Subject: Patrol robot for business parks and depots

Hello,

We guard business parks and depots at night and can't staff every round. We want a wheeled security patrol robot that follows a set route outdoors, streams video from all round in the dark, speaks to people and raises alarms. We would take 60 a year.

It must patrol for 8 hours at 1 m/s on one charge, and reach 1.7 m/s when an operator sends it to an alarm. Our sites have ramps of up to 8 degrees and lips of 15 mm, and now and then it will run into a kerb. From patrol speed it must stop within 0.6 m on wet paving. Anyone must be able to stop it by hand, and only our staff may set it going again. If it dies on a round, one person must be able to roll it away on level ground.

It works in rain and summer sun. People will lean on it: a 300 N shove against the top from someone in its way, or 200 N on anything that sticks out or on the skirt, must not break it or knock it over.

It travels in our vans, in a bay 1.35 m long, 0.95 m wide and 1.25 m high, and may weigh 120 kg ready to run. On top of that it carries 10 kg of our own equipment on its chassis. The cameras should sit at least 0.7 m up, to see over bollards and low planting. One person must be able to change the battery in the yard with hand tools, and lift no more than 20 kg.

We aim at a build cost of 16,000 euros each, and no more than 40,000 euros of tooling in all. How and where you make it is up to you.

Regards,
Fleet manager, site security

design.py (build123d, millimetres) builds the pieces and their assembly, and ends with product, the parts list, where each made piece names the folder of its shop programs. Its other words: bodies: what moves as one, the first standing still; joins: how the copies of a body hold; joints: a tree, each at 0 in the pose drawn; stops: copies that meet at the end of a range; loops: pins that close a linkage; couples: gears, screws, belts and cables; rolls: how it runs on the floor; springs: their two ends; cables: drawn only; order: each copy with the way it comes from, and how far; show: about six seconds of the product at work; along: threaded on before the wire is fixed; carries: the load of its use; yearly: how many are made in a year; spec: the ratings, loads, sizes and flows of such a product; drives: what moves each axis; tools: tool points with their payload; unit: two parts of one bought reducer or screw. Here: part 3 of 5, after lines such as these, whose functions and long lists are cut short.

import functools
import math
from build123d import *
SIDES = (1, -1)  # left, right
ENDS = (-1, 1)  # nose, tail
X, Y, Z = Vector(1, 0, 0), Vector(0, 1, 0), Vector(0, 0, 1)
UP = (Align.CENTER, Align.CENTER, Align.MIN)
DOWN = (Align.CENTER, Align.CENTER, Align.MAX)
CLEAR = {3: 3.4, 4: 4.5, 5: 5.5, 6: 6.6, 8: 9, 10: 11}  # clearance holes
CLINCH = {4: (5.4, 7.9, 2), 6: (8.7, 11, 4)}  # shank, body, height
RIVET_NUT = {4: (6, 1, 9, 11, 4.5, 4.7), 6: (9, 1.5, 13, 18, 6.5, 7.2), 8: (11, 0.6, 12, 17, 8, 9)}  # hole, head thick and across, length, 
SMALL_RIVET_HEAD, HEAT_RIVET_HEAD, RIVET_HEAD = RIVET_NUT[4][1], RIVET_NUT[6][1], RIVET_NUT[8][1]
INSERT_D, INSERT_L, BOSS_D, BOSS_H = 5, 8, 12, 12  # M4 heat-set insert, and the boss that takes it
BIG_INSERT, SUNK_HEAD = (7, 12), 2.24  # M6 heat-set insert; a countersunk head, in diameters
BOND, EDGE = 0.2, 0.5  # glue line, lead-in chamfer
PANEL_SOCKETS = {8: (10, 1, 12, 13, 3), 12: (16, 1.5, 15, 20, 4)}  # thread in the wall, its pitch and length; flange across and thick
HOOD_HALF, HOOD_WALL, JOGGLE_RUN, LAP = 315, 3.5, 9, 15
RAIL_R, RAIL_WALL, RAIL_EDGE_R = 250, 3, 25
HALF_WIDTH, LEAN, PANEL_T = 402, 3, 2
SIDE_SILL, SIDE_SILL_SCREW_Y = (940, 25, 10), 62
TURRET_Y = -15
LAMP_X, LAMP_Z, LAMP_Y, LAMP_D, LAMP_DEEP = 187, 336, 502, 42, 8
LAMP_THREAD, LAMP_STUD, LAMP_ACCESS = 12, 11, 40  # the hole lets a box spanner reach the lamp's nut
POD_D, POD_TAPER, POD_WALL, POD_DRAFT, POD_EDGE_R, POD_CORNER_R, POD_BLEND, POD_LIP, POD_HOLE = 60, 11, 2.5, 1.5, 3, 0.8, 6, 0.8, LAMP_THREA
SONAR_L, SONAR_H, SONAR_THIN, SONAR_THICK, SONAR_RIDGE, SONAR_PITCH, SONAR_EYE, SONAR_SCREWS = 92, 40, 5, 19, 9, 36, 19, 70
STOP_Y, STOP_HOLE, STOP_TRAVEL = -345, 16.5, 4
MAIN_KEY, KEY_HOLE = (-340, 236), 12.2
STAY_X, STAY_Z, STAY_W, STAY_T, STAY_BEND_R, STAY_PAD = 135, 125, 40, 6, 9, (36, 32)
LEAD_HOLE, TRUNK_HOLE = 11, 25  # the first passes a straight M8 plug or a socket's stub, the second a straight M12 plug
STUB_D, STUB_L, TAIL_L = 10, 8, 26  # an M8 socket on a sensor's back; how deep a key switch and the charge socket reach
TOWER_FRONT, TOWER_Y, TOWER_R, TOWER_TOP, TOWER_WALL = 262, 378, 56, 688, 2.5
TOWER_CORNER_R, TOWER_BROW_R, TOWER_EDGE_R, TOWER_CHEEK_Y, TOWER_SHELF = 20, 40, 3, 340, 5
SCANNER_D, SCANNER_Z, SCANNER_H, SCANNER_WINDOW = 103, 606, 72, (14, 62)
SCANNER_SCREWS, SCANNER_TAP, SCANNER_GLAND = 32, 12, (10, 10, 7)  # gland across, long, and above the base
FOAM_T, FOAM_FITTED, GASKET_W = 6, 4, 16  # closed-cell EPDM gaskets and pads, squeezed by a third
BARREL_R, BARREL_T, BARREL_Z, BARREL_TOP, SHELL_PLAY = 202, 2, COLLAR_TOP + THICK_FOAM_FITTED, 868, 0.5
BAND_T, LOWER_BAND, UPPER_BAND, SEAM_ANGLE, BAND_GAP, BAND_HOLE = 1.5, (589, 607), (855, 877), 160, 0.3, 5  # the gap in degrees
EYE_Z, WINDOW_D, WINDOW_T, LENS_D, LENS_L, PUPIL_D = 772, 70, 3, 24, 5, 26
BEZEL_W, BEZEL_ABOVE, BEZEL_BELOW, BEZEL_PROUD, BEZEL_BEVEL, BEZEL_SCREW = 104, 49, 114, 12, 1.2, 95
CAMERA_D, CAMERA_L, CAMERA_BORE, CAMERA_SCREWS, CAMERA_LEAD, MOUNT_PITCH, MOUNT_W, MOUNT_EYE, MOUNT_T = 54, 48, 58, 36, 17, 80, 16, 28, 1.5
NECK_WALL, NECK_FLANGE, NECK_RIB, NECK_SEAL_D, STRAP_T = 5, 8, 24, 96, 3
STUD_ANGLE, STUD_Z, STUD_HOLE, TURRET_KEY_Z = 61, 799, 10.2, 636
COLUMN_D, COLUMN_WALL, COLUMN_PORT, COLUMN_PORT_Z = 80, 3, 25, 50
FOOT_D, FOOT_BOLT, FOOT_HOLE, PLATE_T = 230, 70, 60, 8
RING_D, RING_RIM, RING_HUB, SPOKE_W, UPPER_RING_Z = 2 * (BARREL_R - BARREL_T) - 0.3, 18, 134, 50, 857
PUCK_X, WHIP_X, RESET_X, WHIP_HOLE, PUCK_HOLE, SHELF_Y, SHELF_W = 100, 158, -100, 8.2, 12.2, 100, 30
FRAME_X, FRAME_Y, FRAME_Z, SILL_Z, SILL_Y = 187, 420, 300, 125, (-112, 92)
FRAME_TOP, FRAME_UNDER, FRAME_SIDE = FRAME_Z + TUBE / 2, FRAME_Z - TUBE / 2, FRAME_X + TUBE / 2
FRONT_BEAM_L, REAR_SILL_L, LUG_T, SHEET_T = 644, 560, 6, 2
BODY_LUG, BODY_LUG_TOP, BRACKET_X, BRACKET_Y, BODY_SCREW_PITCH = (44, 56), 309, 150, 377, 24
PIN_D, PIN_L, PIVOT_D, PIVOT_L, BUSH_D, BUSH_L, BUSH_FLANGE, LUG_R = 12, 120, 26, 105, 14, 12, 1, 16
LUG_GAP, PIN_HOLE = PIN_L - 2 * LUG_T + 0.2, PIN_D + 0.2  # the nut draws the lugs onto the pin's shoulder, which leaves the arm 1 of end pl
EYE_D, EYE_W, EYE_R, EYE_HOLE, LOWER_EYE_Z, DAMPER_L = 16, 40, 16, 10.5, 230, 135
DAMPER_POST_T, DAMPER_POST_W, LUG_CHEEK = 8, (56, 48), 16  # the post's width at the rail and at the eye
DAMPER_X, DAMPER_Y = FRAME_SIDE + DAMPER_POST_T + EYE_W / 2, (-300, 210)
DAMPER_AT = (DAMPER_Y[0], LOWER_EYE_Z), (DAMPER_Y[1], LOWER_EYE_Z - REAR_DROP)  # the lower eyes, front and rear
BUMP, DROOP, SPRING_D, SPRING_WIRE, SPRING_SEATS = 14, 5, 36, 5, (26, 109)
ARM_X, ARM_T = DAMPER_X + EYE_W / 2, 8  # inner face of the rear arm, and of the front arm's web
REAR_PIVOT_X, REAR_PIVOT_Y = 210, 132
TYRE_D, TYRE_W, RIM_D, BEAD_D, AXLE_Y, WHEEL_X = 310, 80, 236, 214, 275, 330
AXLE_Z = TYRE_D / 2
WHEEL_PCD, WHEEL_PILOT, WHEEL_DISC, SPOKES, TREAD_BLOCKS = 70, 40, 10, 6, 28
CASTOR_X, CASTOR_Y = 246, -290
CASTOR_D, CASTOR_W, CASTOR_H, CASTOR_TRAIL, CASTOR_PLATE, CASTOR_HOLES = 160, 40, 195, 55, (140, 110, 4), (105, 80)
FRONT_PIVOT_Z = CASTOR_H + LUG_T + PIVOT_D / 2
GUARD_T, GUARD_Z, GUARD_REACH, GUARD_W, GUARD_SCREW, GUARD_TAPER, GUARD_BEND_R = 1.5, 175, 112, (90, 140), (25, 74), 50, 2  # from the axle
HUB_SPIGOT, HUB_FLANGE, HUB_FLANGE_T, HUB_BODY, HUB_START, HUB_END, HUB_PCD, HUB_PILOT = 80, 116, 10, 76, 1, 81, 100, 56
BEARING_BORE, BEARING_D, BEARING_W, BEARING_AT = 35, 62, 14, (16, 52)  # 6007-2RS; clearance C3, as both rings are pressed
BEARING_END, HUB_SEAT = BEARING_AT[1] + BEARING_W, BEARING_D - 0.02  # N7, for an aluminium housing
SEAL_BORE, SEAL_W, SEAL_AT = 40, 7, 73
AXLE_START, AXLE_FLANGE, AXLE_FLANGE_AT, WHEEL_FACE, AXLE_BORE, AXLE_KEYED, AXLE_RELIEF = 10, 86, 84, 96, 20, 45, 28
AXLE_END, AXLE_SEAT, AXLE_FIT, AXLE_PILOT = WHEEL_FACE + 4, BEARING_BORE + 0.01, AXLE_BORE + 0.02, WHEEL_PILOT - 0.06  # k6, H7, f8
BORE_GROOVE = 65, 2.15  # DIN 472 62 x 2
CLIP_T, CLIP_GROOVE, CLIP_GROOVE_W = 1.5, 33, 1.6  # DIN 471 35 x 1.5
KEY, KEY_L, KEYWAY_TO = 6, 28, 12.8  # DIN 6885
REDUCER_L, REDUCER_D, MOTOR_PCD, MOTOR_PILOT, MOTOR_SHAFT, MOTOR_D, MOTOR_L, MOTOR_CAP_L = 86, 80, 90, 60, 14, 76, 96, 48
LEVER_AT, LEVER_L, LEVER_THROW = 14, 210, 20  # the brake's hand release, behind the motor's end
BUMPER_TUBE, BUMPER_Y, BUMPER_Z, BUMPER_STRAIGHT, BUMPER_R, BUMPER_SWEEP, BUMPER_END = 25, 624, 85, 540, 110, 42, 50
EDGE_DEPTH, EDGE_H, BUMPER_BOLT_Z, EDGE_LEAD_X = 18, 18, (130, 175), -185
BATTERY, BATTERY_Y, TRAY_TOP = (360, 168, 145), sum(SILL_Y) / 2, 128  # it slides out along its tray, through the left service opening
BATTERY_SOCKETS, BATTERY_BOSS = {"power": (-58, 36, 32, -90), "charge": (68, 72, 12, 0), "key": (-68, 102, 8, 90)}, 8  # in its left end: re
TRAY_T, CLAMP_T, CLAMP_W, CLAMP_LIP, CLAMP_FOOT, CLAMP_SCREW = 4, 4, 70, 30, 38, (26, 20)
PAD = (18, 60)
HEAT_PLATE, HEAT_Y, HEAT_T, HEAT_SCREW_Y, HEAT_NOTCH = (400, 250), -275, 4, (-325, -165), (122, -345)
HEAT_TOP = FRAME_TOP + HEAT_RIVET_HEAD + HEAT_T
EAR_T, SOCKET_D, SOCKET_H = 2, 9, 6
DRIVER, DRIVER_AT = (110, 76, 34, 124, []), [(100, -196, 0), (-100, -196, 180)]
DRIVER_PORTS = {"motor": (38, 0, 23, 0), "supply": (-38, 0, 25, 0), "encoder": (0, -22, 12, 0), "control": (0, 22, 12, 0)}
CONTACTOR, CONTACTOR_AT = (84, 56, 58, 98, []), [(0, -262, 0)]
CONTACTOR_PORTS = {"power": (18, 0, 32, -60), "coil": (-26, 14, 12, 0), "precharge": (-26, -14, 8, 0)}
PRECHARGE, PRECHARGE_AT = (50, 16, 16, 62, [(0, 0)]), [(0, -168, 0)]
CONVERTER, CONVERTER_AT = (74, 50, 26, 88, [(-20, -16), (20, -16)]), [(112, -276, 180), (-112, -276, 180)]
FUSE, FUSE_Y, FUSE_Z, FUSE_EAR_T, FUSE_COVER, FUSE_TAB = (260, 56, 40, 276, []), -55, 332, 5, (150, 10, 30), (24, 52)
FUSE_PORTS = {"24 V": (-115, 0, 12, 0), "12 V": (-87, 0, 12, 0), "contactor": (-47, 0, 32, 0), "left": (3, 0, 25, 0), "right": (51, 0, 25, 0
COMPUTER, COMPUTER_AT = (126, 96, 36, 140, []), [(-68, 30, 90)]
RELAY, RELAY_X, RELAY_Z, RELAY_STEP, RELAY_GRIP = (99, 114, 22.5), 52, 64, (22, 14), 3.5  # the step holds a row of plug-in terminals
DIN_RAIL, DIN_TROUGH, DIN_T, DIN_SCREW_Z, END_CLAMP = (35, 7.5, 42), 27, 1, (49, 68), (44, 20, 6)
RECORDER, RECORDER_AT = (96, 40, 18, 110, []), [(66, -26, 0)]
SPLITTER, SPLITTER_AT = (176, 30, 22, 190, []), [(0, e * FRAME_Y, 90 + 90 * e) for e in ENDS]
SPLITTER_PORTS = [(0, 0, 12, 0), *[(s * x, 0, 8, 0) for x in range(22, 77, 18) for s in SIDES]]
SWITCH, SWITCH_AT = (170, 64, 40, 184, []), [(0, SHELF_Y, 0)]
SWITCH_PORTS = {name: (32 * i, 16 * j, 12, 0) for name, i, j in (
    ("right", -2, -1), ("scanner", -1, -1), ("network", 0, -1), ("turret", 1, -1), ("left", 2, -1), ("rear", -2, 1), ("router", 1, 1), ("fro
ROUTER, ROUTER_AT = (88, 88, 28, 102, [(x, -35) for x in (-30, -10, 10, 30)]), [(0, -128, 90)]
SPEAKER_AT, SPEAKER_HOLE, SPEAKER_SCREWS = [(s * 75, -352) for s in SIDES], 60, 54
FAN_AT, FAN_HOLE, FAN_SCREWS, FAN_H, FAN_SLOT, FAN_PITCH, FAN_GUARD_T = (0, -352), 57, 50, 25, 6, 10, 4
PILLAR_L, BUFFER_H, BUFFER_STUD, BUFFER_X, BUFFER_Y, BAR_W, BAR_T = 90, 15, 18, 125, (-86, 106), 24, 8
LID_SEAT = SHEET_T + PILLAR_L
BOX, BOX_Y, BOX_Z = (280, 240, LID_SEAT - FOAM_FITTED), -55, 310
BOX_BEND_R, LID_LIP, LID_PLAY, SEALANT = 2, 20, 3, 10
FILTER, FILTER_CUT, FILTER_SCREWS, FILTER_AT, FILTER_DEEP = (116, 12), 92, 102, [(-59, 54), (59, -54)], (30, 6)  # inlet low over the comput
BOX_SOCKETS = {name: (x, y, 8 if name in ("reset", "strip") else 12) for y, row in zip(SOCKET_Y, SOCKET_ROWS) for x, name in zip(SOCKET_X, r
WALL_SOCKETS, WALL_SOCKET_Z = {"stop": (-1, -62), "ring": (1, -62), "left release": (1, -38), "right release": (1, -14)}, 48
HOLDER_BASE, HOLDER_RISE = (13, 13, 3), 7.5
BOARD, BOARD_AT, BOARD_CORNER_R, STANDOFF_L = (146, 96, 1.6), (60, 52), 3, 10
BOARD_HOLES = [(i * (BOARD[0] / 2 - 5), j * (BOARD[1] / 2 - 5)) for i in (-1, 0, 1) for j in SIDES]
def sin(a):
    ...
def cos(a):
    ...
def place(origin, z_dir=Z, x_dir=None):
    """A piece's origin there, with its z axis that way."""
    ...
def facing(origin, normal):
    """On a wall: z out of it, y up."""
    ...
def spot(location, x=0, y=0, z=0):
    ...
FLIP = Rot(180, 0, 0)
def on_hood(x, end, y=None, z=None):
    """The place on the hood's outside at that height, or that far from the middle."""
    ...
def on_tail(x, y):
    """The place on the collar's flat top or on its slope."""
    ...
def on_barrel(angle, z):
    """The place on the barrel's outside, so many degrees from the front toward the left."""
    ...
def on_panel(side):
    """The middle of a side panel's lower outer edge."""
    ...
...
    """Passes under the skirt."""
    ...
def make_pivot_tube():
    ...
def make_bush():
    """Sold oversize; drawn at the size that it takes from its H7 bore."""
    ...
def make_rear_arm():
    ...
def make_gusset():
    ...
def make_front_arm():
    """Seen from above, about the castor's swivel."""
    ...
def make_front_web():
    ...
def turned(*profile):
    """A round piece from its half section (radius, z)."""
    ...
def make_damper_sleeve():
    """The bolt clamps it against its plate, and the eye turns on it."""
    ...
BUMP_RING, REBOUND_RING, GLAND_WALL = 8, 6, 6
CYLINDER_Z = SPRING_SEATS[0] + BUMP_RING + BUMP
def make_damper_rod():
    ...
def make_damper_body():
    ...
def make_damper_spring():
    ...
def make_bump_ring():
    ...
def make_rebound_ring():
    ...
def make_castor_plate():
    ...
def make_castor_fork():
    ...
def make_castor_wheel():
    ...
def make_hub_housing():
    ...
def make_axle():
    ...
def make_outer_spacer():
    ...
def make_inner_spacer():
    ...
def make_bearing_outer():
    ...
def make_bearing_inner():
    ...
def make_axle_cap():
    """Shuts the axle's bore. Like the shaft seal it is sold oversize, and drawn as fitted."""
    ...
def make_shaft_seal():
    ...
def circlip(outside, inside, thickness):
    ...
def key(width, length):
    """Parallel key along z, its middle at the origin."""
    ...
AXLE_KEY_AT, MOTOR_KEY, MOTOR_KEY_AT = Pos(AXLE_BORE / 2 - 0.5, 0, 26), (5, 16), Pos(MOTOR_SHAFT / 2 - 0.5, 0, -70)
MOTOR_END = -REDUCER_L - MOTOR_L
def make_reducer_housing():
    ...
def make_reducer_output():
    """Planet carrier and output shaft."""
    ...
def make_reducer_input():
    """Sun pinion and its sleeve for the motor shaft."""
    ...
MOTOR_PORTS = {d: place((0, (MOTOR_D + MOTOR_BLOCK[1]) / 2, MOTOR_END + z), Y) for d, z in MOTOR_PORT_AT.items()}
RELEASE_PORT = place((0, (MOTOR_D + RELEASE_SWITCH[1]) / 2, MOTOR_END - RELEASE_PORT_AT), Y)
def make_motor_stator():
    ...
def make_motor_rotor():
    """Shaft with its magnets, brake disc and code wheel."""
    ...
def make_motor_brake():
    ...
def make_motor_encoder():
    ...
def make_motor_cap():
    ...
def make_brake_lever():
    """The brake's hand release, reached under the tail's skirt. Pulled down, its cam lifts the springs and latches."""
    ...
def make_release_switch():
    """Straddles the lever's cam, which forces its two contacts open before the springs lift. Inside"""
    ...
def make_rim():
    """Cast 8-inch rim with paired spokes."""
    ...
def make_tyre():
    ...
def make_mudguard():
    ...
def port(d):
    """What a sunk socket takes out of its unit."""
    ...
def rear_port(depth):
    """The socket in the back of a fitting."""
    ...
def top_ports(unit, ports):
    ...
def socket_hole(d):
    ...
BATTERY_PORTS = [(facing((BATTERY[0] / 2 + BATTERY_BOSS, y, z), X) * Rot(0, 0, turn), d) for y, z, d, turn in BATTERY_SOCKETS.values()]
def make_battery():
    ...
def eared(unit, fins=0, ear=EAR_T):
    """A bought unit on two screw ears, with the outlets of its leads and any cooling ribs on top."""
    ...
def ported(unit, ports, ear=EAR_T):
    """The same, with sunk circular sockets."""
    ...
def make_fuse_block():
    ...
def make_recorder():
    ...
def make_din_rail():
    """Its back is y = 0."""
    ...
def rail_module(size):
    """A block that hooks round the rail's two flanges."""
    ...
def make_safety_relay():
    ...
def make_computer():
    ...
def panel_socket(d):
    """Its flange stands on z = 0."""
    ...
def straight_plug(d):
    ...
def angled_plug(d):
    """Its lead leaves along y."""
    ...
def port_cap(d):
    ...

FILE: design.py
HEAT_TAPS = [*ears(DRIVER, DRIVER_AT, 4), *ears(CONTACTOR, CONTACTOR_AT, 4), *ears(CONVERTER, CONVERTER_AT, 4), *ears(PRECHARGE, PRECHARGE_AT, 4)]
SPEAKER_TAPS = [h for at in SPEAKER_AT for h in square(SPEAKER_SCREWS / 2, SPEAKER_SCREWS / 2, 4, at)]
FAN_TAPS = square(FAN_SCREWS / 2, FAN_SCREWS / 2, 4, FAN_AT)
HEAT_BOLTS = [(s * FRAME_X, y, CLEAR[6]) for s in SIDES for y in HEAT_SCREW_Y]


def grille():
    with BuildSketch() as slots:
        for k in range(-2, 3):
            with Locations((0, k * FAN_PITCH)):
                SlotOverall(FAN_HOLE - 3 - 5 * k * k, FAN_SLOT)
    return slots.sketch


def make_heat_plate():
    with BuildSketch() as outline:
        with Locations((0, HEAT_Y)):
            Rectangle(*HEAT_PLATE)
        with Locations(*[(s * (HEAT_NOTCH[0] + 50), HEAT_NOTCH[1] - 50) for s in SIDES]):  # clears the body's brackets
            Rectangle(100, 100, mode=Mode.SUBTRACT)
        fillet(outline.vertices(), 6)
        with Locations(FAN_AT):
            add(grille(), mode=Mode.SUBTRACT)
    return plate(outline.sketch, HEAT_T, [*HEAT_TAPS, *SPEAKER_TAPS, *FAN_TAPS, *HEAT_BOLTS, *[(*at, SPEAKER_HOLE) for at in SPEAKER_AT]])


def make_speaker():
    """Faces down; the sound leaves under the skirt."""
    with BuildPart() as speaker:
        add(plate(rounded(67, 67, 7), EAR_T, square(SPEAKER_SCREWS / 2, SPEAKER_SCREWS / 2, CLEAR[4])))
        add(turned((0, 0), (31, 0), (31, 4), (18, 18), (23, 18), (23, 29), (0, 29)))
        Cone(29, 8, 13, align=UP, mode=Mode.SUBTRACT)
    return speaker.part


def make_fan_guard():
    with BuildSketch() as outline:
        RectangleRounded(60, 60, 4)
        add(grille(), mode=Mode.SUBTRACT)
    return plate(outline.sketch, FAN_GUARD_T, square(FAN_SCREWS / 2, FAN_SCREWS / 2, CLEAR[4]))


def make_fan():
    with BuildPart() as fan:
        add(plate(rounded(60, 60, 4), FAN_H, [(0, 0, FAN_HOLE), *square(FAN_SCREWS / 2, FAN_SCREWS / 2, CLEAR[4])]))
        Cylinder(14, FAN_H - 2, align=UP)
        with PolarLocations(0, 2, angular_range=180):
            Box(58, 3, 2, align=UP)
        with Locations((0, 0, FAN_H / 2)):
            with PolarLocations(20, 7):
                Box(14, 1.2, 18, rotation=(40, 0, 0))
    return fan.part


BOX_TAPS = [*ears(COMPUTER, COMPUTER_AT, 4), *ears(RECORDER, RECORDER_AT, 4)]
STANDOFFS = [(BOARD_AT[0] + x, BOARD_AT[1] + y, 4.2) for x, y in BOARD_HOLES]
BUFFER_HOLES = [(s * BUFFER_X, y, CLEAR[6]) for s in SIDES for y in BUFFER_Y]
BOX_HOLES = [*[(x, y, CLINCH[4][0]) for x, y, _ in BOX_TAPS], *STANDOFFS, *BUFFER_HOLES, *[(x, y, socket_hole(d)) for x, y, d in BOX_SOCKETS.values()]]
WALL_SEATS = {name: place((end * BOX[0] / 2, y, WALL_SOCKET_Z), X * end) for name, (end, y) in WALL_SOCKETS.items()}
DIN_SEATS = [place((RELAY_X, -BOX[1] / 2, z), -Y) for z in DIN_SCREW_Z]
WALL_HOLES = [*[(p, socket_hole(8)) for p in WALL_SEATS.values()], *[(p, CLEAR[4]) for p in DIN_SEATS]]
FILTER_HOLES = [h for at in FILTER_AT for h in square(FILTER_SCREWS / 2, FILTER_SCREWS / 2, CLEAR[4], at)]
LID_HOLES = [(x, -y, d) for x, y, d in BUFFER_HOLES + FILTER_HOLES]  # seen from inside
LID = (BOX[0] + 2 * (SHEET_T + LID_PLAY), BOX[1] + 2 * (SHEET_T + LID_PLAY), LID_LIP)
CORNER_GAP, CORNER_RELIEF = 0.3, 2


def tray(length, width, height, holes):
    """A floor with four walls folded up, which meet edge to edge."""
    corner = SHEET_T + BOX_BEND_R
    with BuildPart() as pan:
        for turn, span, run in ((0, length, width), (90, width, length)):
            side = (span - SHEET_T) / 2
            with Locations(Rot(0, 0, turn)):
                add(Plane.XZ * bent_strip([(-side, height), (-side, SHEET_T / 2), (side, SHEET_T / 2), (side, height)], SHEET_T, BOX_BEND_R, run - 2 * (corner + CORNER_GAP)))
                with Locations((side, 0, height), (-side, 0, height)):
                    Box(SHEET_T, run - 2 * (SHEET_T + CORNER_GAP), height - corner - CORNER_RELIEF, align=DOWN)
        for x, y, d in holes:
            with Locations((x, y)):
                Hole(d / 2, 5)
    return pan.part


def make_electronics_box():
    with BuildPart() as box:
        add(tray(*BOX, BOX_HOLES))
        for seat, d in WALL_HOLES:
            with Locations(seat):
                Hole(d / 2, 2 * SHEET_T)
    return box.part


def make_corner_seal():
    """A bead of sealant up a corner of the box; it fills the bend's relief too. Its origin is the corner."""
    with BuildPart() as bead:
        with BuildSketch():
            Polygon((-SHEET_T, -SHEET_T), (-SHEET_T - SEALANT, -SHEET_T), (-SHEET_T, -SHEET_T - SEALANT), align=None)
        extrude(amount=BOX[2])
        with Locations((-2 * SEALANT, -2 * SEALANT)):
            add(tray(4 * SEALANT, 4 * SEALANT, BOX[2], []), mode=Mode.SUBTRACT)
    return bead.part


def lid_openings():
    with BuildSketch() as openings:
        with Locations(*[(x, -y) for x, y in FILTER_AT]):
            RectangleRounded(FILTER_CUT, FILTER_CUT, 8)
    return openings.sketch


def make_box_lid():
    with BuildPart() as lid:
        add(tray(*LID, LID_HOLES))
        extrude(lid_openings(), amount=SHEET_T, mode=Mode.SUBTRACT)
    return lid.part


def make_outlet_filter(depth=FILTER_DEEP[1]):
    """A louvred cover whose neck stands in the lid."""
    (across, height), neck = FILTER, FILTER_CUT - 0.6
    with BuildPart() as cover:
        with BuildSketch():
            RectangleRounded(across, across, 5)
        extrude(amount=height)
        with BuildSketch():
            RectangleRounded(neck, neck, 8)
        extrude(amount=-depth - SHEET_T)
        with Locations((0, 0, height - 3)):
            Cylinder(neck / 2 - 6, 2 * depth + height, align=DOWN, mode=Mode.SUBTRACT)
            with Locations(*[Pos(0, k * FAN_PITCH) * Rot(-40, 0, 0) for k in range(-3, 4)]):
                Box(neck - 12, 5, 14, mode=Mode.SUBTRACT)
        with GridLocations(FILTER_SCREWS, FILTER_SCREWS, 2, 2):
            Cylinder(2, INSERT_L, align=UP, mode=Mode.SUBTRACT)
    return cover.part


def make_filter_fan():
    with BuildPart() as fan:
        add(make_outlet_filter(FILTER_DEEP[0]))
        with Locations((0, 0, -FILTER_DEEP[0] - SHEET_T)):
            Cylinder(17, FAN_H - 2, align=UP)
            with PolarLocations(0, 2, angular_range=180):
                Box(FILTER_CUT - 8, 3, 2, align=UP)
            with Locations((0, 0, FAN_H / 2)):
                with PolarLocations(26, 7):
                    Box(22, 1.2, 20, rotation=(40, 0, 0))
    return fan.part


def make_lid_gasket():
    with BuildSketch() as outline:
        RectangleRounded(BOX[0] + 2, BOX[1] + 2, 2)
        RectangleRounded(BOX[0] - 14, BOX[1] - 14, 3, mode=Mode.SUBTRACT)
    return plate(outline.sketch, FOAM_T)

def make_motion_board():
    return plate(rounded(*BOARD[:2], BOARD_CORNER_R), BOARD[2], [(x, y, 3.2) for x, y in BOARD_HOLES])


def make_buffer():
    """Rubber mount with a stud at each end."""
    return turned((0, -BUFFER_STUD), (3, -BUFFER_STUD), (3, 0), (10, 0), (10, BUFFER_H), (3, BUFFER_H), (3, BUFFER_H + BUFFER_STUD), (0, BUFFER_H + BUFFER_STUD))


PILLAR_TAP = 20


def make_lid_pillar():
    """Holds the box on its mount, takes a screw of the lid, and sets the gasket's squeeze."""
    with BuildPart() as pillar:
        add(nut(6, 10, PILLAR_L))
        with Locations((0, 0, PILLAR_TAP)):
            Cylinder(3, PILLAR_L - 2 * PILLAR_TAP, align=UP)
    return pillar.part


def cable_holder(d):
    """A self-adhesive base with its tie, round a cable that runs along y."""
    with BuildPart() as holder:
        Box(*HOLDER_BASE, align=UP)
        Box(5, 3.6, HOLDER_RISE, align=UP)
        with Locations(place((0, 0, HOLDER_RISE), Y)):
            Cylinder(d / 2 + 1.4, 3.6)
            Cylinder(d / 2 + 0.3, 4, mode=Mode.SUBTRACT)
    return holder.part


def make_grommet():
    """For the round wall of the column; it is slit, and goes in after the leads."""
    r = COLUMN_PORT / 2
    return turned((r - 3, 2), (r + 2.5, 2), (r + 2.5, 0), (r, 0), (r, -6.2), (r + 2.5, -6.2), (r + 1, -8), (r - 3, -8))


def make_lead_sleeve():
    """Slit, and pushed in round the lead once its plug has passed."""
    r = LEAD_HOLE / 2
    return turned((2.1, 1), (r + 1, 1), (r + 1, 0), (r + 0.25, 0), (r + 0.25, 1 - BUMPER_TUBE), (r - 0.5, -BUMPER_TUBE), (2.1, -BUMPER_TUBE))


STOP_D, STOP_COLLAR, STOP_HEAD, STOP_RISE, STOP_THREAD, STOP_DEEP = 16, (20, 5), (30, 14), 25, 9.5, 34


def make_stop_body():
    with BuildPart() as body:
        Cylinder(STOP_COLLAR[0] / 2, STOP_COLLAR[1], align=UP)
        fillet(body.edges().group_by(Axis.Z)[-1], 1.2)
        Cylinder(STOP_D / 2, STOP_THREAD, align=DOWN)
        with Locations((0, 0, STOP_COLLAR[1])):  # the head's stem slides here
            Cylinder(0.41 * STOP_D + 0.15, 2 * STOP_TRAVEL + 2, mode=Mode.SUBTRACT)
    return body.part


def make_stop_head():
    d, h = STOP_HEAD
    with BuildPart() as head:
        with Locations((0, 0, STOP_RISE - h / 2)):  # a flat cap, tapered underneath
            Cylinder(d / 2, h / 2, align=UP)
            Cone(STOP_COLLAR[0] / 2, d / 2, h / 2, align=DOWN)
        fillet(head.edges().group_by(Axis.Z)[-1], 2)
        with Locations((0, 0, STOP_COLLAR[1] - 0.8)):
            Cylinder(0.41 * STOP_D, STOP_RISE - STOP_COLLAR[1] - 2, align=UP)
        with BuildSketch(Plane.XY.offset(STOP_RISE)):  # arrows that show the way to turn
            for a in (0, 120, 240):
                SlotArc(CenterArc((0, 0), 0.19 * d, a, 60), 0.035 * d)
                with Locations(Location((0.19 * d * cos(a), 0.19 * d * sin(a), 0), (0, 0, a + 30))):
                    RegularPolygon(0.07 * d, 3)
        extrude(amount=-0.7, mode=Mode.SUBTRACT)
    return head.part


def make_stop_nut():
    with BuildPart() as ring:
        with Locations((0, 0, -4)):
            Cylinder(STOP_COLLAR[0] / 2, 4)
            with PolarLocations(STOP_COLLAR[0] / 2, 12):
                Cylinder(1, 4, mode=Mode.SUBTRACT)
            Cylinder(STOP_D / 2, 4, mode=Mode.SUBTRACT)
    return ring.part


def make_stop_contacts():
    """Contact block, potted round its lead."""
    with BuildPart() as contacts:
        with Locations((0, 0, -STOP_THREAD)):
            Box(STOP_COLLAR[0], STOP_COLLAR[0], STOP_DEEP - STOP_THREAD, align=DOWN)
        fillet(contacts.edges().filter_by(Axis.Z), 2)
    return contacts.part


def make_key_switch():
    with BuildPart() as switch:
        add(turned((0, -TAIL_L), (STUB_D / 2, -TAIL_L), (STUB_D / 2, -14), (6, -14), (6, 0), (8.5, 0), (8.5, 2), (7, 3.5), (4.05, 3.5), (4.05, -10), (0, -10)))
        add(rear_port(TAIL_L) * port(8), mode=Mode.SUBTRACT)
    return switch.part


def make_keys():
    """The lock's barrel with the key in it, and the spare on its ring."""
    with BuildPart() as keys:
        add(turned((0, -10), (4, -10), (4, 3.5), (0, 3.5)))
        with BuildSketch(Plane.YZ):
            with Locations((0, 8)):
                Rectangle(6, 9)
            with Locations((0, 21), (-33, 27)):
                RectangleRounded(19, 20, 6)
            with Locations((-52, 27)):
                Rectangle(22, 5)
        extrude(amount=1.5, both=True)
        with Locations((0, -16, 26)):
            Torus(10, 0.9)
    return keys.part


def make_microphone():
    with BuildPart() as stud:
        add(turned((0, -14), (5, -14), (5, 0), (7.5, 0), (7.5, 2), (5, 4.5), (1.5, 4.5), (1.5, 2), (0, 2)))
    return stud.part


def make_charge_socket():
    with BuildPart() as inlet:
        add(turned((0, -TAIL_L), (9, -TAIL_L), (9, -14), (11, -14), (11, 0), (15, 0), (15, 7), (13, 9), (0, 9)))
        add(rear_port(TAIL_L) * port(12), mode=Mode.SUBTRACT)
    return inlet.part


def make_satellite_antenna():
    return turned((0, -20), (6, -20), (6, 0), (30, 0), (30, 10), (20, 20), (0, 22))


def make_radio_antenna():
    return turned((0, -18), (4, -18), (4, 0), (7, 0), (7, 25), (5, 28), (4, 110), (0, 112))


# ---------------------------------------------------------------- standard fasteners

def socket_screw(profile, top, key_size, depth):
    with BuildPart() as screw:
        add(turned(*profile))
        with BuildSketch(Plane.XY.offset(top)):
            RegularPolygon(key_size / 2, 6, major_radius=False)
        extrude(amount=-depth, mode=Mode.SUBTRACT)
    return screw.part


def shank(d, length):
    return [(0, -length), (d / 2 - d / 12, -length), (d / 2, d / 12 - length), (d / 2, 0)]


@functools.cache
def cap_screw(d, length):
    """ISO 4762"""
    r, size = {3: (2.75, 2.5), 4: (3.5, 3), 5: (4.25, 4), 6: (5, 5), 8: (6.5, 6)}[d]
    return socket_screw([*shank(d, length), (r, 0), (r, 0.9 * d), (r - 0.1 * d, d), (0, d)], d, size, 0.55 * d)


@functools.cache
def button_screw(d, length):
    """ISO 7380"""
    r, h, size = {3: (2.85, 1.65, 2), 4: (3.8, 2.2, 2.5), 5: (4.75, 2.75, 3), 6: (5.25, 3.3, 4)}[d]
    return socket_screw([*shank(d, length), (r, 0), (r, 0.15 * h), (0.8 * r, 0.65 * h), (0.45 * r, h), (0, h)], h, size, 0.6 * h)


@functools.cache
def flanged_screw(d, length):
    """ISO 7380-2"""
    flange, t, r, h, size = {4: (4.7, 0.8, 3.5, 2.2, 2.5), 6: (6.8, 1.2, 5, 3.3, 4)}[d]
    return socket_screw([*shank(d, length), (flange, 0), (flange, t), (r, t), (0.8 * r, 0.8 * h), (0.5 * r, h), (0, h)], h, size, 0.6 * h)


def sunk_screw(d, length, size):
    """ISO 10642"""
    r = SUNK_HEAD * d / 2
    return socket_screw([*shank(d, length)[:3], (d / 2, d / 2 - r), (r, 0), (0, 0)], 0, size, 0.4 * d)


def dowel(d, length):
    """ISO 2338"""
    c = d / 10
    return turned((0, 0), (d / 2 - c, 0), (d / 2, c), (d / 2, length - c), (d / 2 - c, length), (0, length))


def shoulder_screw(shoulder, length, d, thread):
    """ISO 7379; the shoulder is f9"""
    r, h, s = shoulder / 2 + 3, shoulder - 3, shoulder / 2 - 0.015
    return socket_screw([*shank(d, length + thread)[:3], (d / 2, -length), (s - 0.3, -length), (s, 0.3 - length), (s, 0), (r, 0), (r, h), (0, h)], h, shoulder / 2, 4)


@functools.cache
def nut(d, flats, height):
    with BuildPart() as hexagon:
        with BuildSketch():
            RegularPolygon(flats / 2, 6, major_radius=False)
            Circle(d / 2, mode=Mode.SUBTRACT)
        extrude(amount=height)
    return hexagon.part


def hex_bolt(d, length, flats, height):
    """ISO 4017"""
    with BuildPart() as bolt:
        add(turned(*shank(d, length), (0, 0)))
        with BuildSketch():
            RegularPolygon(flats / 2, 6, major_radius=False)
        extrude(amount=height)
    return bolt.part


def lock_nut(d, flats, height, collar):
    """ISO 7040"""
    with BuildPart() as piece:
        add(nut(d, flats, height))
        add(turned((d / 2, height), (0.47 * flats, height), (0.4 * flats, height + collar), (d / 2, height + collar)))
    return piece.part


@functools.cache
def rivet_nut(d):
    hole, t, head, length, tapped, neck = RIVET_NUT[d]
    body = hole - 0.1
    with BuildPart() as piece:
        Cylinder(head / 2, t, align=UP)
        Cylinder(body / 2, length - t, align=DOWN)
        chamfer(piece.faces().sort_by(Axis.Z)[0].edges(), 0.4)
        with Locations((0, 0, (t - length) / 2 - 0.3)):
            with PolarLocations(body / 2, 24):  # straight knurl
                Box(0.3, 0.06 * body, length - t - 0.6, mode=Mode.SUBTRACT)
        Cylinder(d / 2, 3 * length, mode=Mode.SUBTRACT)
        with Locations((0, 0, t - length + tapped)):  # the neck that folds
            Cylinder(neck / 2, length, align=UP, mode=Mode.SUBTRACT)
    return piece.part


@functools.cache
def clinch_nut(d):
    stem, body, height = CLINCH[d]
    return turned((d / 2, -0.9), (stem / 2, -0.9), (stem / 2, 0), (body / 2, 0), (body / 2, height), (d / 2, height))


def insert(d, outside, length):
    return turned((d / 2, 0), (d / 2, -length), (outside / 2, -length), (outside / 2, 0))


# ---------------------------------------------------------------- where the pieces stand

def upright(side, inner_x, thickness, y=0):
    """A plate seen from the left, its inner face that far from the middle."""
    return place((inner_x if side > 0 else -inner_x - thickness, y, 0), X, Y)


def over(location, holes, z=0):
    return [location * Pos(x, y, z) for x, y, _ in holes]


def behind(locations, depth):
    """Entering from the back of a wall."""
    return [p * Pos(0, 0, -depth) * FLIP for p in locations]


def lifted(locations, z):
    return [p * Pos(0, 0, z) for p in locations]


def standing(spots, z):
    return [Pos(x, y, z) * Rot(0, 0, turn) for x, y, turn in spots]


def aimed(seat, lead):
    """An angled plug there, turned so that its lead leaves that way."""
    return place(seat.position, Plane(seat).z_dir, Vector(lead).cross(Plane(seat).z_dir))


HERE, HANDS = Pos(), ("left", "right")
PIVOTS = [place((s * x, y, z), X * s) for x, y, z in ((CASTOR_X, -FRAME_Y, FRONT_PIVOT_Z), (REAR_PIVOT_X, REAR_PIVOT_Y, AXLE_Z)) for s in SIDES]
BUSHES = [p * turn * Pos(0, 0, PIVOT_L / 2) for p in PIVOTS for turn in (HERE, FLIP)]
PINS, PIN_WASHERS = lifted(PIVOTS, LUG_GAP / 2 + LUG_T), behind(PIVOTS, LUG_GAP / 2 + LUG_T)
DAMPERS = [Pos(s * DAMPER_X, y, z) for y, z in DAMPER_AT for s in SIDES]
UPPER_EYES = [place((s * ARM_X, y, z + DAMPER_L), X * s) for y, z in DAMPER_AT for s in SIDES]
LOWER_EYES = [place((s * ARM_X, y, z), X * s) for y, z in DAMPER_AT for s in SIDES]
DAMPER_BOLTS, DAMPER_WASHERS = lifted(UPPER_EYES, 2) + lifted(LOWER_EYES, ARM_T), UPPER_EYES + behind(LOWER_EYES, EYE_W)
DAMPER_NUTS = behind(UPPER_EYES, EYE_W + DAMPER_POST_T) + behind(LOWER_EYES, EYE_W + 2)
CASTORS = [place((s * CASTOR_X, CASTOR_Y, CASTOR_H), Z, -Y) for s in SIDES]
CASTOR_BOLTS = [p for c in CASTORS for p in over(c, square(CASTOR_HOLES[0] / 2, CASTOR_HOLES[1] / 2, 0))]
DRIVES = [place((s * ARM_X, AXLE_Y, AXLE_Z), X * s, Y * s) for s in SIDES]
HUB_SCREWS = [p for d in DRIVES for p in over(d, on_circle(HUB_PCD, 0), ARM_T + HUB_FLANGE_T)]
MOTOR_SCREWS = behind([p for d in DRIVES for p in over(d, on_circle(MOTOR_PCD, 0))], REDUCER_L + 8)
WHEEL_SCREWS = [p for d in DRIVES for p in over(d, on_circle(WHEEL_PCD, 0), WHEEL_FACE + WHEEL_DISC)]
GUARD_SCREWS = [d * Pos(s * GUARD_SCREW[0], GUARD_SCREW[1], ARM_T + GUARD_T) for d in DRIVES for s in SIDES]
BEARINGS = [d * Pos(0, 0, z) for d in DRIVES for z in BEARING_AT]
BUMPER_NUTS = [place((s * FRAME_SIDE, FRAME_Y, z), X * s) for s in SIDES for z in BUMPER_BOLT_Z]
BUMPER_PLUGS = [place((s * bumper_path(BUMPER_R)[3][0], bumper_path(BUMPER_R)[3][1], BUMPER_Z), (s * cos(BUMPER_SWEEP), -sin(BUMPER_SWEEP), 0), Z) for s in SIDES]
STAYS = [Pos(s * STAY_X, 0, 0) * Rot(0, 0, 180 * (e < 0)) for e in ENDS for s in SIDES]
LEVERS = [place(spot(d, z=MOTOR_END - LEVER_AT), X, Y) for d in DRIVES]
CLAMPS = [place((s * CLAMP_X, BATTERY_Y, TRAY_TOP), Z, X * s) for s in SIDES]
PADS = [c * p for c in CLAMPS for p in (Pos(1 + PAD[0] / 2 - CLAMP_LIP, 0, CLAMP_H) * FLIP, place((0, 0, CLAMP_H / 2), -X, Z))]
FOOT_NUTS = over(TURRET, square(FOOT_BOLT, FOOT_BOLT, 0), FRAME_TOP)
HEAT_NUTS = over(HERE, HEAT_BOLTS, FRAME_TOP)
SPLITTER_NUTS = over(HERE, ears(SPLITTER, SPLITTER_AT, 0), FRAME_TOP)
BOX_PLACE = place((-FRAME_SIDE - BAR_T - BUFFER_H, BOX_Y, BOX_Z), -X, Y)
RELAY_PLACE, DIN_SCREWS = Pos(RELAY_X, SHEET_T - BOX[1] / 2, RELAY_Z), [BOX_PLACE * p for p in DIN_SEATS]
BOX_CORNERS = [BOX_PLACE * Rot(0, 0, 90 * k) * Pos(BOX[k % 2] / 2, BOX[1 - k % 2] / 2) for k in range(4)]
LID_TOP = LID_SEAT + SHEET_T
FILTERS = [BOX_PLACE * Pos(*at, LID_TOP) for at in FILTER_AT]
BODY_LUGS = [place((s * FRAME_CORNER[0], e * FRAME_CORNER[1], BODY_LUG_TOP - LUG_T * (s == e)), Z * s * e, X * -s) for e in ENDS for s in SIDES]
BRACKET_SEATS = [Pos(s * BRACKET_X, e * BODY_SCREW_Y, BODY_LUG_TOP) for e in ENDS for s in SIDES]
RAIL_SEATS = [on_panel(s) * Pos(*at) for s in SIDES for at in rail_screws()]
PANEL_SEATS = RAIL_SEATS + [p for sill in SILLS for p in over(sill, SILL_TAPS, PANEL_T)]
SONAR_SCREW_SEATS = [*behind([p * Pos(s * SONAR_SCREWS / 2, 0) for p in HOOD_SONARS for s in SIDES], HOOD_WALL), *behind([p * Pos(s * SONAR_SCREWS / 2, 0) for p in SIDE_SONARS for s in SIDES], PANEL_T)]
KEY_SEATS = [on_panel(1) * Pos(*MAIN_KEY), on_barrel(0, TURRET_KEY_Z)]
CAMERA_SEATS = [*lifted(BEZELS, MOUNT_FACE - BRACKET_DEPTH), *lifted(ARMS, MOUNT_FACE)]
MOUNT_SEATS = [p * Pos(0, s * MOUNT_PITCH / 2) for p in BEZELS + ARMS for s in SIDES]
CHIN_SEATS = [p * Pos(0, -BEZEL_SCREW) for p in BEZELS]
WINDOWS = [*lifted(BEZELS, BEZEL_PROUD - WINDOW_T), *[p * ARM_WINDOW * Pos(0, 0, -WINDOW_T) for p in ARMS]]
CAMERA_SCREW_SEATS = [p * Pos(0, s * CAMERA_SCREWS / 2, -t) * FLIP for p, t in zip(CAMERA_SEATS, (MOUNT_T, MOUNT_T, STRAP_T, STRAP_T)) for s in SIDES]
DOME_SCREWS = [on_barrel(a, DOME_SCREW_Z) * Pos(0, 0, BAND_R + BAND_T - BARREL_R) for a in DIAGONALS]
RING_TOP = TURRET * Pos(0, 0, UPPER_RING_Z + PLATE_T)
WHIPS, PUCK = [RING_TOP * Pos(s * WHIP_X, 0) for s in SIDES], RING_TOP * Pos(PUCK_X, 0)
SWITCH_PLACE, ROUTER_PLACE = (RING_TOP * p for p in standing(SWITCH_AT + ROUTER_AT, 0))
SCANNER = Pos(0, TOWER_Y, SCANNER_Z)
SCANNER_SCREW_SEATS = behind([SCANNER * Pos(s * SCANNER_SCREWS / 2, 0) for s in SIDES], TOWER_SHELF)
DRIVERS, CONVERTERS, SPLITTERS = standing(DRIVER_AT, HEAT_TOP), standing(CONVERTER_AT, HEAT_TOP), standing(SPLITTER_AT, FRAME_TOP + SMALL_RIVET_HEAD)
CONTACTOR_PLACE, PRECHARGE_PLACE = standing(CONTACTOR_AT + PRECHARGE_AT, HEAT_TOP)
FUSE_PLACE = facing((FRAME_SIDE + LUG_T, FUSE_Y, FUSE_Z), X)
COMPUTER_PLACE, RECORDER_PLACE = standing(COMPUTER_AT + RECORDER_AT, SHEET_T)  # in the box
BOARD_PLACE = Pos(*BOARD_AT, STANDOFF_L)
POWER_LANE, ENCODER_LANE, TRUNK_LANE, RELEASE_LANES, CORD_X, CORD_Y = DRIVER_AT[0][0] + DRIVER_PORTS["motor"][0], 120, -176, (152, 136), 270, -180
ACROSS, UNDER_HOOD = Rot(0, 0, 90), rear_port(HOOD_WALL)
STOP_HOLDER, GLOW_HOLDER = on_hood(-160, -1, y=270) * UNDER_HOOD * ACROSS, on_tail(-110, 195) * UNDER_HOOD
# Tie mounts, and what each sticks to
THICK_HOLDERS = [*[(Pos(s * POWER_LANE, TURRET_Y + FOOT_BOLT, FRAME_TOP), "Column beam-2") for s in SIDES], *[(Pos(-FRAME_X, y, FRAME_TOP), "Long rail-2") for y in (245, 295)],
                 *[(Pos(TRUNK_LANE, y, HEAT_TOP), "Heat plate-1") for y in (-235, -270)], *[(Pos(FRAME_X, y, FRAME_UNDER) * FLIP, "Long rail-1") for y in (200, 340)],
                 (Pos(0, FRAME_Y, FRAME_UNDER) * FLIP, "Rear beam-1")]
THIN_HOLDERS = [(STOP_HOLDER, "Hood-1"), (GLOW_HOLDER, "Hood-1"), *[(Pos(s * ENCODER_LANE, TURRET_Y + FOOT_BOLT, FRAME_TOP), "Column beam-2") for s in SIDES],
                *[(Pos(-FRAME_X, y, FRAME_UNDER) * FLIP, "Long rail-2") for y in (200, 340)], *[(Pos(-FRAME_X, y, FRAME_TOP) * ACROSS, "Long rail-2") for y in RELEASE_LANES],
                *[(Pos(s * CORD_X, -FRAME_Y, FRAME_TOP) * ACROSS, "Front beam-1") for s in SIDES], (Pos(FRAME_X, CORD_Y, FRAME_UNDER) * FLIP, "Long rail-1")]
# Panel sockets: where each stands, and its thread
SOCKETS = {**{name: (BOX_PLACE * Pos(x, y) * FLIP, d) for name, (x, y, d) in BOX_SOCKETS.items()}, **{name: (BOX_PLACE * p, 8) for name, p in WALL_SEATS.items()},
           "turret key": (RING_TOP * Pos(RESET_X, 0), 8)}
LARGE_SOCKETS, SMALL_SOCKETS = ([p for p, size in SOCKETS.values() if size == d] for d in (12, 8))
NOSE_PORTS, TAIL_PORTS = ([p * seat for seat, _ in top_ports(SPLITTER, SPLITTER_PORTS)] for p in SPLITTERS)
TAIL_SPARES = range(1, 5)

# Every plug by its name: kind, thread, and where it stands
STRAIGHT, ANGLED, PLUGGED = "Plug", "Angled plug", {}


def plug_in(name, seat, d, lead=None):
    """A straight plug; or an angled one, if its lead's way is given."""
    PLUGGED[name] = (STRAIGHT, d, seat) if lead is None else (ANGLED, d, aimed(seat, lead))


for name, (seat, d) in SOCKETS.items():
    plug_in(name, seat * Pos(0, 0, PANEL_SOCKETS[d][4]), d, {"front": -Y, "rear": Y}.get(name))
for unit, at, names, ports in (("battery", TRAY, BATTERY_SOCKETS, BATTERY_PORTS), ("fuse", FUSE_PLACE, FUSE_PORTS, top_ports(FUSE, FUSE_PORTS.values())),
                               ("contactor", CONTACTOR_PLACE, CONTACTOR_PORTS, top_ports(CONTACTOR, CONTACTOR_PORTS.values())),
                               ("switch", SWITCH_PLACE, SWITCH_PORTS, top_ports(SWITCH, SWITCH_PORTS.values()))):
    for name, (seat, d) in zip(names, ports):
        plug_in(f"{unit} {name}", at * seat, d, None if unit == "switch" or name == "precharge" else Plane(at * seat).y_dir)
SPARE_PORT = PLUGGED.pop("switch spare")[2]
for k, (_, _, d, _) in enumerate(SPLITTER_PORTS):
    plug_in(f"nose {k}", NOSE_PORTS[k], d, Y)
    if k not in TAIL_SPARES:
        plug_in(f"tail {k}", TAIL_PORTS[k], d, -Y)
for k, (hand, s) in enumerate(zip(HANDS, SIDES)):
    for name, (seat, d) in zip(DRIVER_PORTS, top_ports(DRIVER, DRIVER_PORTS.values())):
        plug_in(f"driver {hand} {name}", DRIVERS[k] * seat, d, {"motor": Y, "encoder": X * s * sin(30) + Y * cos(30)}.get(name))
    for name, seat, d in (("motor", MOTOR_PORTS[23], 23), ("encoder", MOTOR_PORTS[12], 12), ("release", RELEASE_PORT, 8)):
        plug_in(f"wheel {hand} {name}", DRIVES[k] * seat, d, -Y)
    plug_in(f"panel {hand} sensor", SIDE_SONARS[k] * rear_port(STUB_L), 8, -Y)
for k, (lamp, sonar) in enumerate(zip(LAMPS, HOOD_SONARS)):
    plug_in(f"lamp {k}", lamp * rear_port(LAMP_DEEP + LAMP_STUD), 8)
    plug_in(f"sensor {k}", sonar * rear_port(STUB_L), 8)
plug_in("panel left key", KEY_SEATS[0] * rear_port(TAIL_L), 8, Y)
plug_in("barrel key", KEY_SEATS[1] * rear_port(TAIL_L), 8)
plug_in("charge socket", CHARGE_SEAT * rear_port(TAIL_L), 12, Z)


def plug_names(kind, d):
    return [name for name, plug in PLUGGED.items() if plug[:2] == (kind, d)]


def plug_seats(kind, d):
    return [PLUGGED[name][2] for name in plug_names(kind, d)]


def sockets(*names):
    return [SOCKETS[name][0] * panel_socket(SOCKETS[name][1]) for name in names]


def copies(piece, locations):
    return [p * piece for p in locations]


if __name__ == "__main__":
    assembly = Compound(children=[
        *copies(make_long_rail(), [place((s * FRAME_X, 0, FRAME_Z), Z, Y) for s in SIDES]),  # Long rail
        Pos(0, -FRAME_Y, FRAME_Z) * make_front_beam(),  # Front beam-1
        Pos(0, FRAME_Y, FRAME_Z) * make_rear_beam(),  # Rear beam-1
        *copies(make_column_beam(), [Pos(0, TURRET_Y + e * FOOT_BOLT, FRAME_Z) for e in ENDS]),  # Column beam
        *copies(make_post(), [place((s * FRAME_X, y, POST_Z), X * s, Z) for y in SILL_Y for s in SIDES]),  # Post
        Pos(0, SILL_Y[0], SILL_Z) * make_front_sill(),  # Front sill-1
        Pos(0, SILL_Y[1], SILL_Z) * make_rear_sill(),  # Rear sill-1
        *copies(make_bumper_post(), [place((s * FRAME_X, FRAME_Y, BUMPER_POST_Z), X * s, Z) for s in SIDES]),  # Bumper post
        *copies(make_front_lug(), [upright(s, CASTOR_X + x, LUG_T) for s in SIDES for x in (LUG_GAP / 2, -LUG_GAP / 2 - LUG_T)]),  # Front lug
        *copies(make_rear_lug(), [upright(s, REAR_PIVOT_X + x, LUG_T) for s in SIDES for x in (LUG_GAP / 2, -LUG_GAP / 2 - LUG_T)]),  # Rear lug
        *copies(make_damper_post(), [Pos(0, 0, z - LOWER_EYE_Z) * upright(s, FRAME_SIDE, DAMPER_POST_T, y) for y, z in DAMPER_AT for s in SIDES]),  # Damper post
        *copies(make_body_lug(), BODY_LUGS),  # Body lug
        *copies(make_skirt_stay(), STAYS),  # Skirt stay
        *copies(make_skirt_pad(), lifted(STAY_SEATS, -STAY_FACE)),  # Skirt pad
        TRAY * make_battery_tray(),  # Battery tray-1
        *copies(make_box_bar(), [upright(-1, FRAME_SIDE, BAR_T, BOX_Y + s * BUFFER_X) for s in SIDES]),  # Box bar
        *copies(make_fuse_tab(), [upright(1, FRAME_SIDE, LUG_T, FUSE_Y + e * FUSE[3] / 2) for e in ENDS]),  # Fuse tab
        *copies(rivet_nut(8), FOOT_NUTS + BUMPER_NUTS),  # Rivet nut M8
        *copies(rivet_nut(6), HEAT_NUTS),  # Rivet nut M6
        *copies(rivet_nut(4), SPLITTER_NUTS),  # Rivet nut M4
        *copies(clinch_nut(6), behind(over(TRAY, CLAMP_SCREWS), TRAY_T) + behind(SILL_SCREWS, SIDE_SILL[2] + TRAY_T)),  # Clinch nut M6
        Pos(0, 0, BUMPER_Z) * make_bumper_bar(),  # Bumper bar-1
        *copies(make_bumper_stay(), [upright(s, FRAME_SIDE + RIVET_HEAD, LUG_T) for s in SIDES]),  # Bumper stay
        Pos(0, 0, BUMPER_Z) * make_contact_strip(),  # Contact strip-1

        place((EDGE_LEAD_X, BUMPER_Y - BUMPER_TUBE / 2, BUMPER_Z), -Y) * make_lead_sleeve(),  # Lead sleeve-1
        *copies(make_tube_plug(), BUMPER_PLUGS),  # Tube plug
        *copies(cap_screw(8, 25), lifted(BUMPER_NUTS, RIVET_HEAD + LUG_T)),  # Bumper screw
        *copies(make_pivot_tube(), lifted(PIVOTS, -PIVOT_L / 2)),  # Pivot tube
        *copies(make_bush(), BUSHES),  # Bush
        *copies(shoulder_screw(PIN_D, PIN_L, 10, 16), PINS),  # Pivot pin
        *copies(tube_ring(20, 10.5, 2), PIN_WASHERS),  # Pivot washer
        *copies(lock_nut(10, 16, 8.4, 3), lifted(PIN_WASHERS, 2)),  # Pivot nut
        *copies(make_front_arm(), [Pos(s * CASTOR_X, CASTOR_Y, CASTOR_H) for s in SIDES]),  # Front arm
        *copies(make_front_web(), [upright(s, ARM_X, ARM_T) for s in SIDES]),  # Front web
        *copies(make_castor_plate(), CASTORS),  # Castor plate
        *copies(make_castor_fork(), CASTORS),  # Castor fork
        *copies(make_castor_wheel(), CASTORS),  # Castor wheel
        *copies(hex_bolt(10, 25, 16, 6.4), lifted(CASTOR_BOLTS, LUG_T)),  # Castor bolt
        *copies(lock_nut(10, 16, 8.4, 3), behind(CASTOR_BOLTS, CASTOR_PLATE[2])),  # Castor nut
        *copies(make_rear_arm(), [upright(s, ARM_X, ARM_T) for s in SIDES]),  # Rear arm
        *copies(make_gusset(), [place((s * ARM_X, REAR_PIVOT_Y + PIVOT_D / 2, AXLE_Z - LUG_T / 2), Z, Y if s > 0 else X) for s in SIDES]),  # Gusset
        *copies(make_damper_body(), DAMPERS),  # Damper body
        *copies(make_damper_rod(), DAMPERS),  # Damper rod
        *copies(make_damper_spring(), lifted(DAMPERS, SPRING_SEATS[0])),  # Damper spring
        *copies(make_bump_ring(), lifted(DAMPERS, SPRING_SEATS[0])),  # Bump ring
        *copies(make_rebound_ring(), lifted(DAMPERS, CYLINDER_Z + GLAND_WALL)),  # Rebound ring
        *copies(make_damper_sleeve(), lifted(UPPER_EYES + LOWER_EYES, -EYE_W)),  # Damper sleeve
        *copies(hex_bolt(10, 65, 16, 6.4), DAMPER_BOLTS),  # Damper bolt
        *copies(tube_ring(20, 10.5, 2), DAMPER_WASHERS),  # Damper washer
        *copies(lock_nut(10, 16, 8.4, 3), DAMPER_NUTS),  # Damper nut
        *copies(make_hub_housing(), DRIVES),  # Hub housing
        *copies(make_bearing_outer(), BEARINGS),  # Bearing outer ring
        *copies(make_bearing_inner(), BEARINGS),  # Bearing inner ring
        *copies(make_outer_spacer(), lifted(DRIVES, BEARING_AT[0] + BEARING_W)),  # Outer spacer
        *copies(make_inner_spacer(), lifted(DRIVES, BEARING_AT[0] + BEARING_W)),  # Inner spacer
        *copies(circlip(BORE_GROOVE[0], 55, 2), lifted(DRIVES, BEARING_END)),  # Bore circlip
        *copies(circlip(41, CLIP_GROOVE, CLIP_T), lifted(DRIVES, BEARING_AT[0] - CLIP_T)),  # Axle circlip
        *copies(make_shaft_seal(), lifted(DRIVES, SEAL_AT)),  # Shaft seal
        *copies(make_axle(), DRIVES),  # Axle
        *copies(make_axle_cap(), lifted(DRIVES, AXLE_END - SEAL_W)),  # Axle cap
        *copies(key(KEY, KEY_L), [d * AXLE_KEY_AT for d in DRIVES]),  # Axle key
        *copies(cap_screw(6, 25), HUB_SCREWS),  # Hub screw
        *copies(make_reducer_housing(), DRIVES),  # Reducer housing
        *copies(make_reducer_output(), DRIVES),  # Reducer output
        *copies(make_reducer_input(), DRIVES),  # Reducer input
        *copies(make_motor_stator(), DRIVES),  # Motor stator
        *copies(make_motor_rotor(), DRIVES),  # Motor rotor
        *copies(make_motor_brake(), DRIVES),  # Motor brake
        *copies(make_motor_encoder(), DRIVES),  # Motor encoder
        *copies(make_motor_cap(), DRIVES),  # Motor cap
        *copies(make_brake_lever(), LEVERS),  # Brake lever
        *copies(make_release_switch(), DRIVES),  # Release switch
        *copies(key(*MOTOR_KEY), [d * MOTOR_KEY_AT for d in DRIVES]),  # Motor key
        *copies(cap_screw(5, 16), MOTOR_SCREWS),  # Motor screw
        *copies(make_mudguard(), lifted(DRIVES, ARM_T)),  # Mudguard
        *copies(button_screw(5, 10), GUARD_SCREWS),  # Mudguard screw
        *copies(make_rim(), DRIVES),  # Rim
        *copies(make_tyre(), DRIVES),  # Tyre
        *copies(cap_screw(8, 20), WHEEL_SCREWS),  # Wheel screw
        TRAY * make_battery(),  # Battery-1
        *copies(make_battery_clamp(), CLAMPS),  # Battery clamp
        *copies(make_battery_pad(), PADS),  # Battery pad
        *copies(cap_screw(6, 12), over(TRAY, CLAMP_SCREWS, CLAMP_T)),  # Clamp screw
        Pos(0, 0, HEAT_TOP - HEAT_T) * make_heat_plate(),  # Heat plate-1
        *copies(cap_screw(6, 25), over(HERE, HEAT_BOLTS, HEAT_TOP)),  # Heat plate screw
        *copies(ported(DRIVER, DRIVER_PORTS.values()), DRIVERS),  # Servo driver
        CONTACTOR_PLACE * ported(CONTACTOR, CONTACTOR_PORTS.values()),  # Contactor-1
        PRECHARGE_PLACE * eared(PRECHARGE),  # Precharge resistor-1
        FUSE_PLACE * make_fuse_block(),  # Fuse block-1
        *copies(cap_screw(5, 12), over(FUSE_PLACE, ears(FUSE, [(0, 0, 0)], 0), FUSE_EAR_T)),  # Fuse block screw
        CONVERTERS[0] * eared(CONVERTER, 7),  # Converter 12 V-1
        CONVERTERS[1] * eared(CONVERTER, 7),  # Converter 24 V-1
        *copies(make_speaker(), [Pos(*at, HEAT_TOP) for at in SPEAKER_AT]),  # Speaker
        Pos(*FAN_AT, HEAT_TOP) * make_fan(),  # Fan-1
        Pos(*FAN_AT, HEAT_TOP + FAN_H) * make_fan_guard(),  # Fan guard-1
        *copies(cap_screw(4, 35), over(HERE, FAN_TAPS, HEAT_TOP + FAN_H + FAN_GUARD_T)),  # Fan screw
        *copies(cap_screw(4, 8), over(HERE, HEAT_TAPS + SPEAKER_TAPS, HEAT_TOP + EAR_T) + over(BOX_PLACE, BOX_TAPS, SHEET_T + EAR_T) + over(RING_TOP, RING_TAPS, EAR_T)),  # Unit screw
        *copies(ported(SPLITTER, SPLITTER_PORTS), SPLITTERS),  # Splitter
        *copies(cap_screw(4, 16), lifted(SPLITTER_NUTS, SMALL_RIVET_HEAD + EAR_T)),  # Splitter screw
        BOX_PLACE * make_electronics_box(),  # Electronics box-1
        *copies(make_corner_seal(), BOX_CORNERS),  # Corner seal
        *copies(clinch_nut(4), behind(over(BOX_PLACE, BOX_TAPS), 0)),  # Clinch nut M4
        *copies(tube_ring(4.2, 3, STANDOFF_L), over(BOX_PLACE, STANDOFFS)),  # Standoff
        BOX_PLACE * BOARD_PLACE * make_motion_board(),  # Motion board-1
        *copies(cap_screw(3, 8), over(BOX_PLACE, STANDOFFS, STANDOFF_L + BOARD[2])),  # Board screw
        BOX_PLACE * COMPUTER_PLACE * make_computer(),  # Computer-1
        BOX_PLACE * RELAY_PLACE * make_din_rail(),  # Relay rail-1
        *copies(button_screw(4, 8), DIN_SCREWS),  # Relay rail screw
        *copies(nut(4, 7, 3.2), behind(DIN_SCREWS, SHEET_T + DIN_T)),  # Relay rail nut
        BOX_PLACE * RELAY_PLACE * make_safety_relay(),  # Safety relay-1
        *copies(rail_module(END_CLAMP), [BOX_PLACE * RELAY_PLACE * Pos(0, 0, e * (RELAY[2] + END_CLAMP[2]) / 2) for e in ENDS]),  # End clamp
        BOX_PLACE * RECORDER_PLACE * make_recorder(),  # Recorder-1
        *sockets("24 V", "12 V", "turret"),  # Power socket
        *sockets("right driver", "left driver"),  # Driver socket
        *sockets("front", "rear"),  # Trunk socket
        *sockets("strip", "stop", "left release", "right release"),  # Stop socket
        *sockets("contactor"),  # Contactor socket
        *sockets("reset", "turret key"),  # Reset socket
        *sockets("ring"),  # Ring socket
        *sockets("network"),  # Network socket
        *copies(nut(16, 19, 3), behind(LARGE_SOCKETS, SHEET_T)),  # Socket nut M16
        *copies(nut(10, 13, 3), behind(SMALL_SOCKETS[:-1], SHEET_T) + behind(SMALL_SOCKETS[-1:], PLATE_T)),  # Socket nut M10
        *copies(straight_plug(8), plug_seats(STRAIGHT, 8)),  # Plug M8
        *copies(straight_plug(12), plug_seats(STRAIGHT, 12)),  # Plug M12
        *copies(straight_plug(25), plug_seats(STRAIGHT, 25)),  # Plug M25
        *copies(angled_plug(8), plug_seats(ANGLED, 8)),  # Angled plug M8
        *copies(angled_plug(12), plug_seats(ANGLED, 12)),  # Angled plug M12
        *copies(angled_plug(23), plug_seats(ANGLED, 23)),  # Angled plug M23
        *copies(angled_plug(25), plug_seats(ANGLED, 25)),  # Angled plug M25
        *copies(angled_plug(32), plug_seats(ANGLED, 32)),  # Angled plug M32
        *copies(port_cap(8), [TAIL_PORTS[k] for k in TAIL_SPARES]),  # Port cap M8
        SPARE_PORT * port_cap(12),  # Port cap M12-1
        *copies(make_buffer(), over(BOX_PLACE, BUFFER_HOLES, -BUFFER_H)),  # Rubber mount
        *copies(make_lid_pillar(), over(BOX_PLACE, BUFFER_HOLES, SHEET_T)),  # Lid pillar
        BOX_PLACE * Pos(0, 0, LID_SEAT - FOAM_T) * make_lid_gasket(),  # Lid gasket-1
        BOX_PLACE * Pos(0, 0, LID_TOP) * FLIP * make_box_lid(),  # Box lid-1
        FILTERS[0] * make_filter_fan(),  # Filter fan-1
        FILTERS[1] * make_outlet_filter(),  # Outlet filter-1
        *copies(button_screw(4, 8), behind(over(BOX_PLACE, FILTER_HOLES, LID_TOP), SHEET_T)),  # Filter screw
        *copies(tube_ring(11, 6.7, 1), over(BOX_PLACE, BUFFER_HOLES, LID_TOP)),  # Bonded seal
        *copies(button_screw(6, 12), over(BOX_PLACE, BUFFER_HOLES, LID_TOP + 1)),  # Lid screw
        *copies(cable_holder(8), [p for p, _ in THICK_HOLDERS]),  # Cable holder 8
        *copies(cable_holder(6), [p for p, _ in THIN_HOLDERS]),  # Cable holder 6
        HERE * make_hood(),  # Hood-1
        *copies(make_side_rail(), [Rot(0, 0, a) for a in (0, 180)]),  # Side rail
        *copies(make_body_bracket(), [Pos(s * BRACKET_X, 0, 0) * Rot(0, 0, 180 * (e < 0)) for e in ENDS for s in SIDES]),  # Body bracket
        *copies(insert(6, *BIG_INSERT), behind(BRACKET_SEATS, 0)),  # Bracket insert
        *copies(flanged_screw(6, 16), behind(BRACKET_SEATS, LUG_T)),  # Body screw
        *copies(make_panel_nut(), behind(RAIL_SEATS, RAIL_FACE + RAIL_WALL + BOND)),  # Panel nut
        HERE * make_light_ring(),  # Light ring-1
        *copies(make_lamp_pod(), LAMPS),  # Lamp pod
        *copies(make_lamp(), lifted(LAMPS[:2], -LAMP_DEEP)),  # Headlamp
        *copies(make_lamp(), lifted(LAMPS[2:], -LAMP_DEEP)),  # Tail lamp
        *copies(nut(LAMP_THREAD, 17, 4), behind(LAMPS, LAMP_DEEP + POD_WALL)),  # Lamp nut
        *copies(make_range_sensor(), HOOD_SONARS + SIDE_SONARS),  # Range sensor
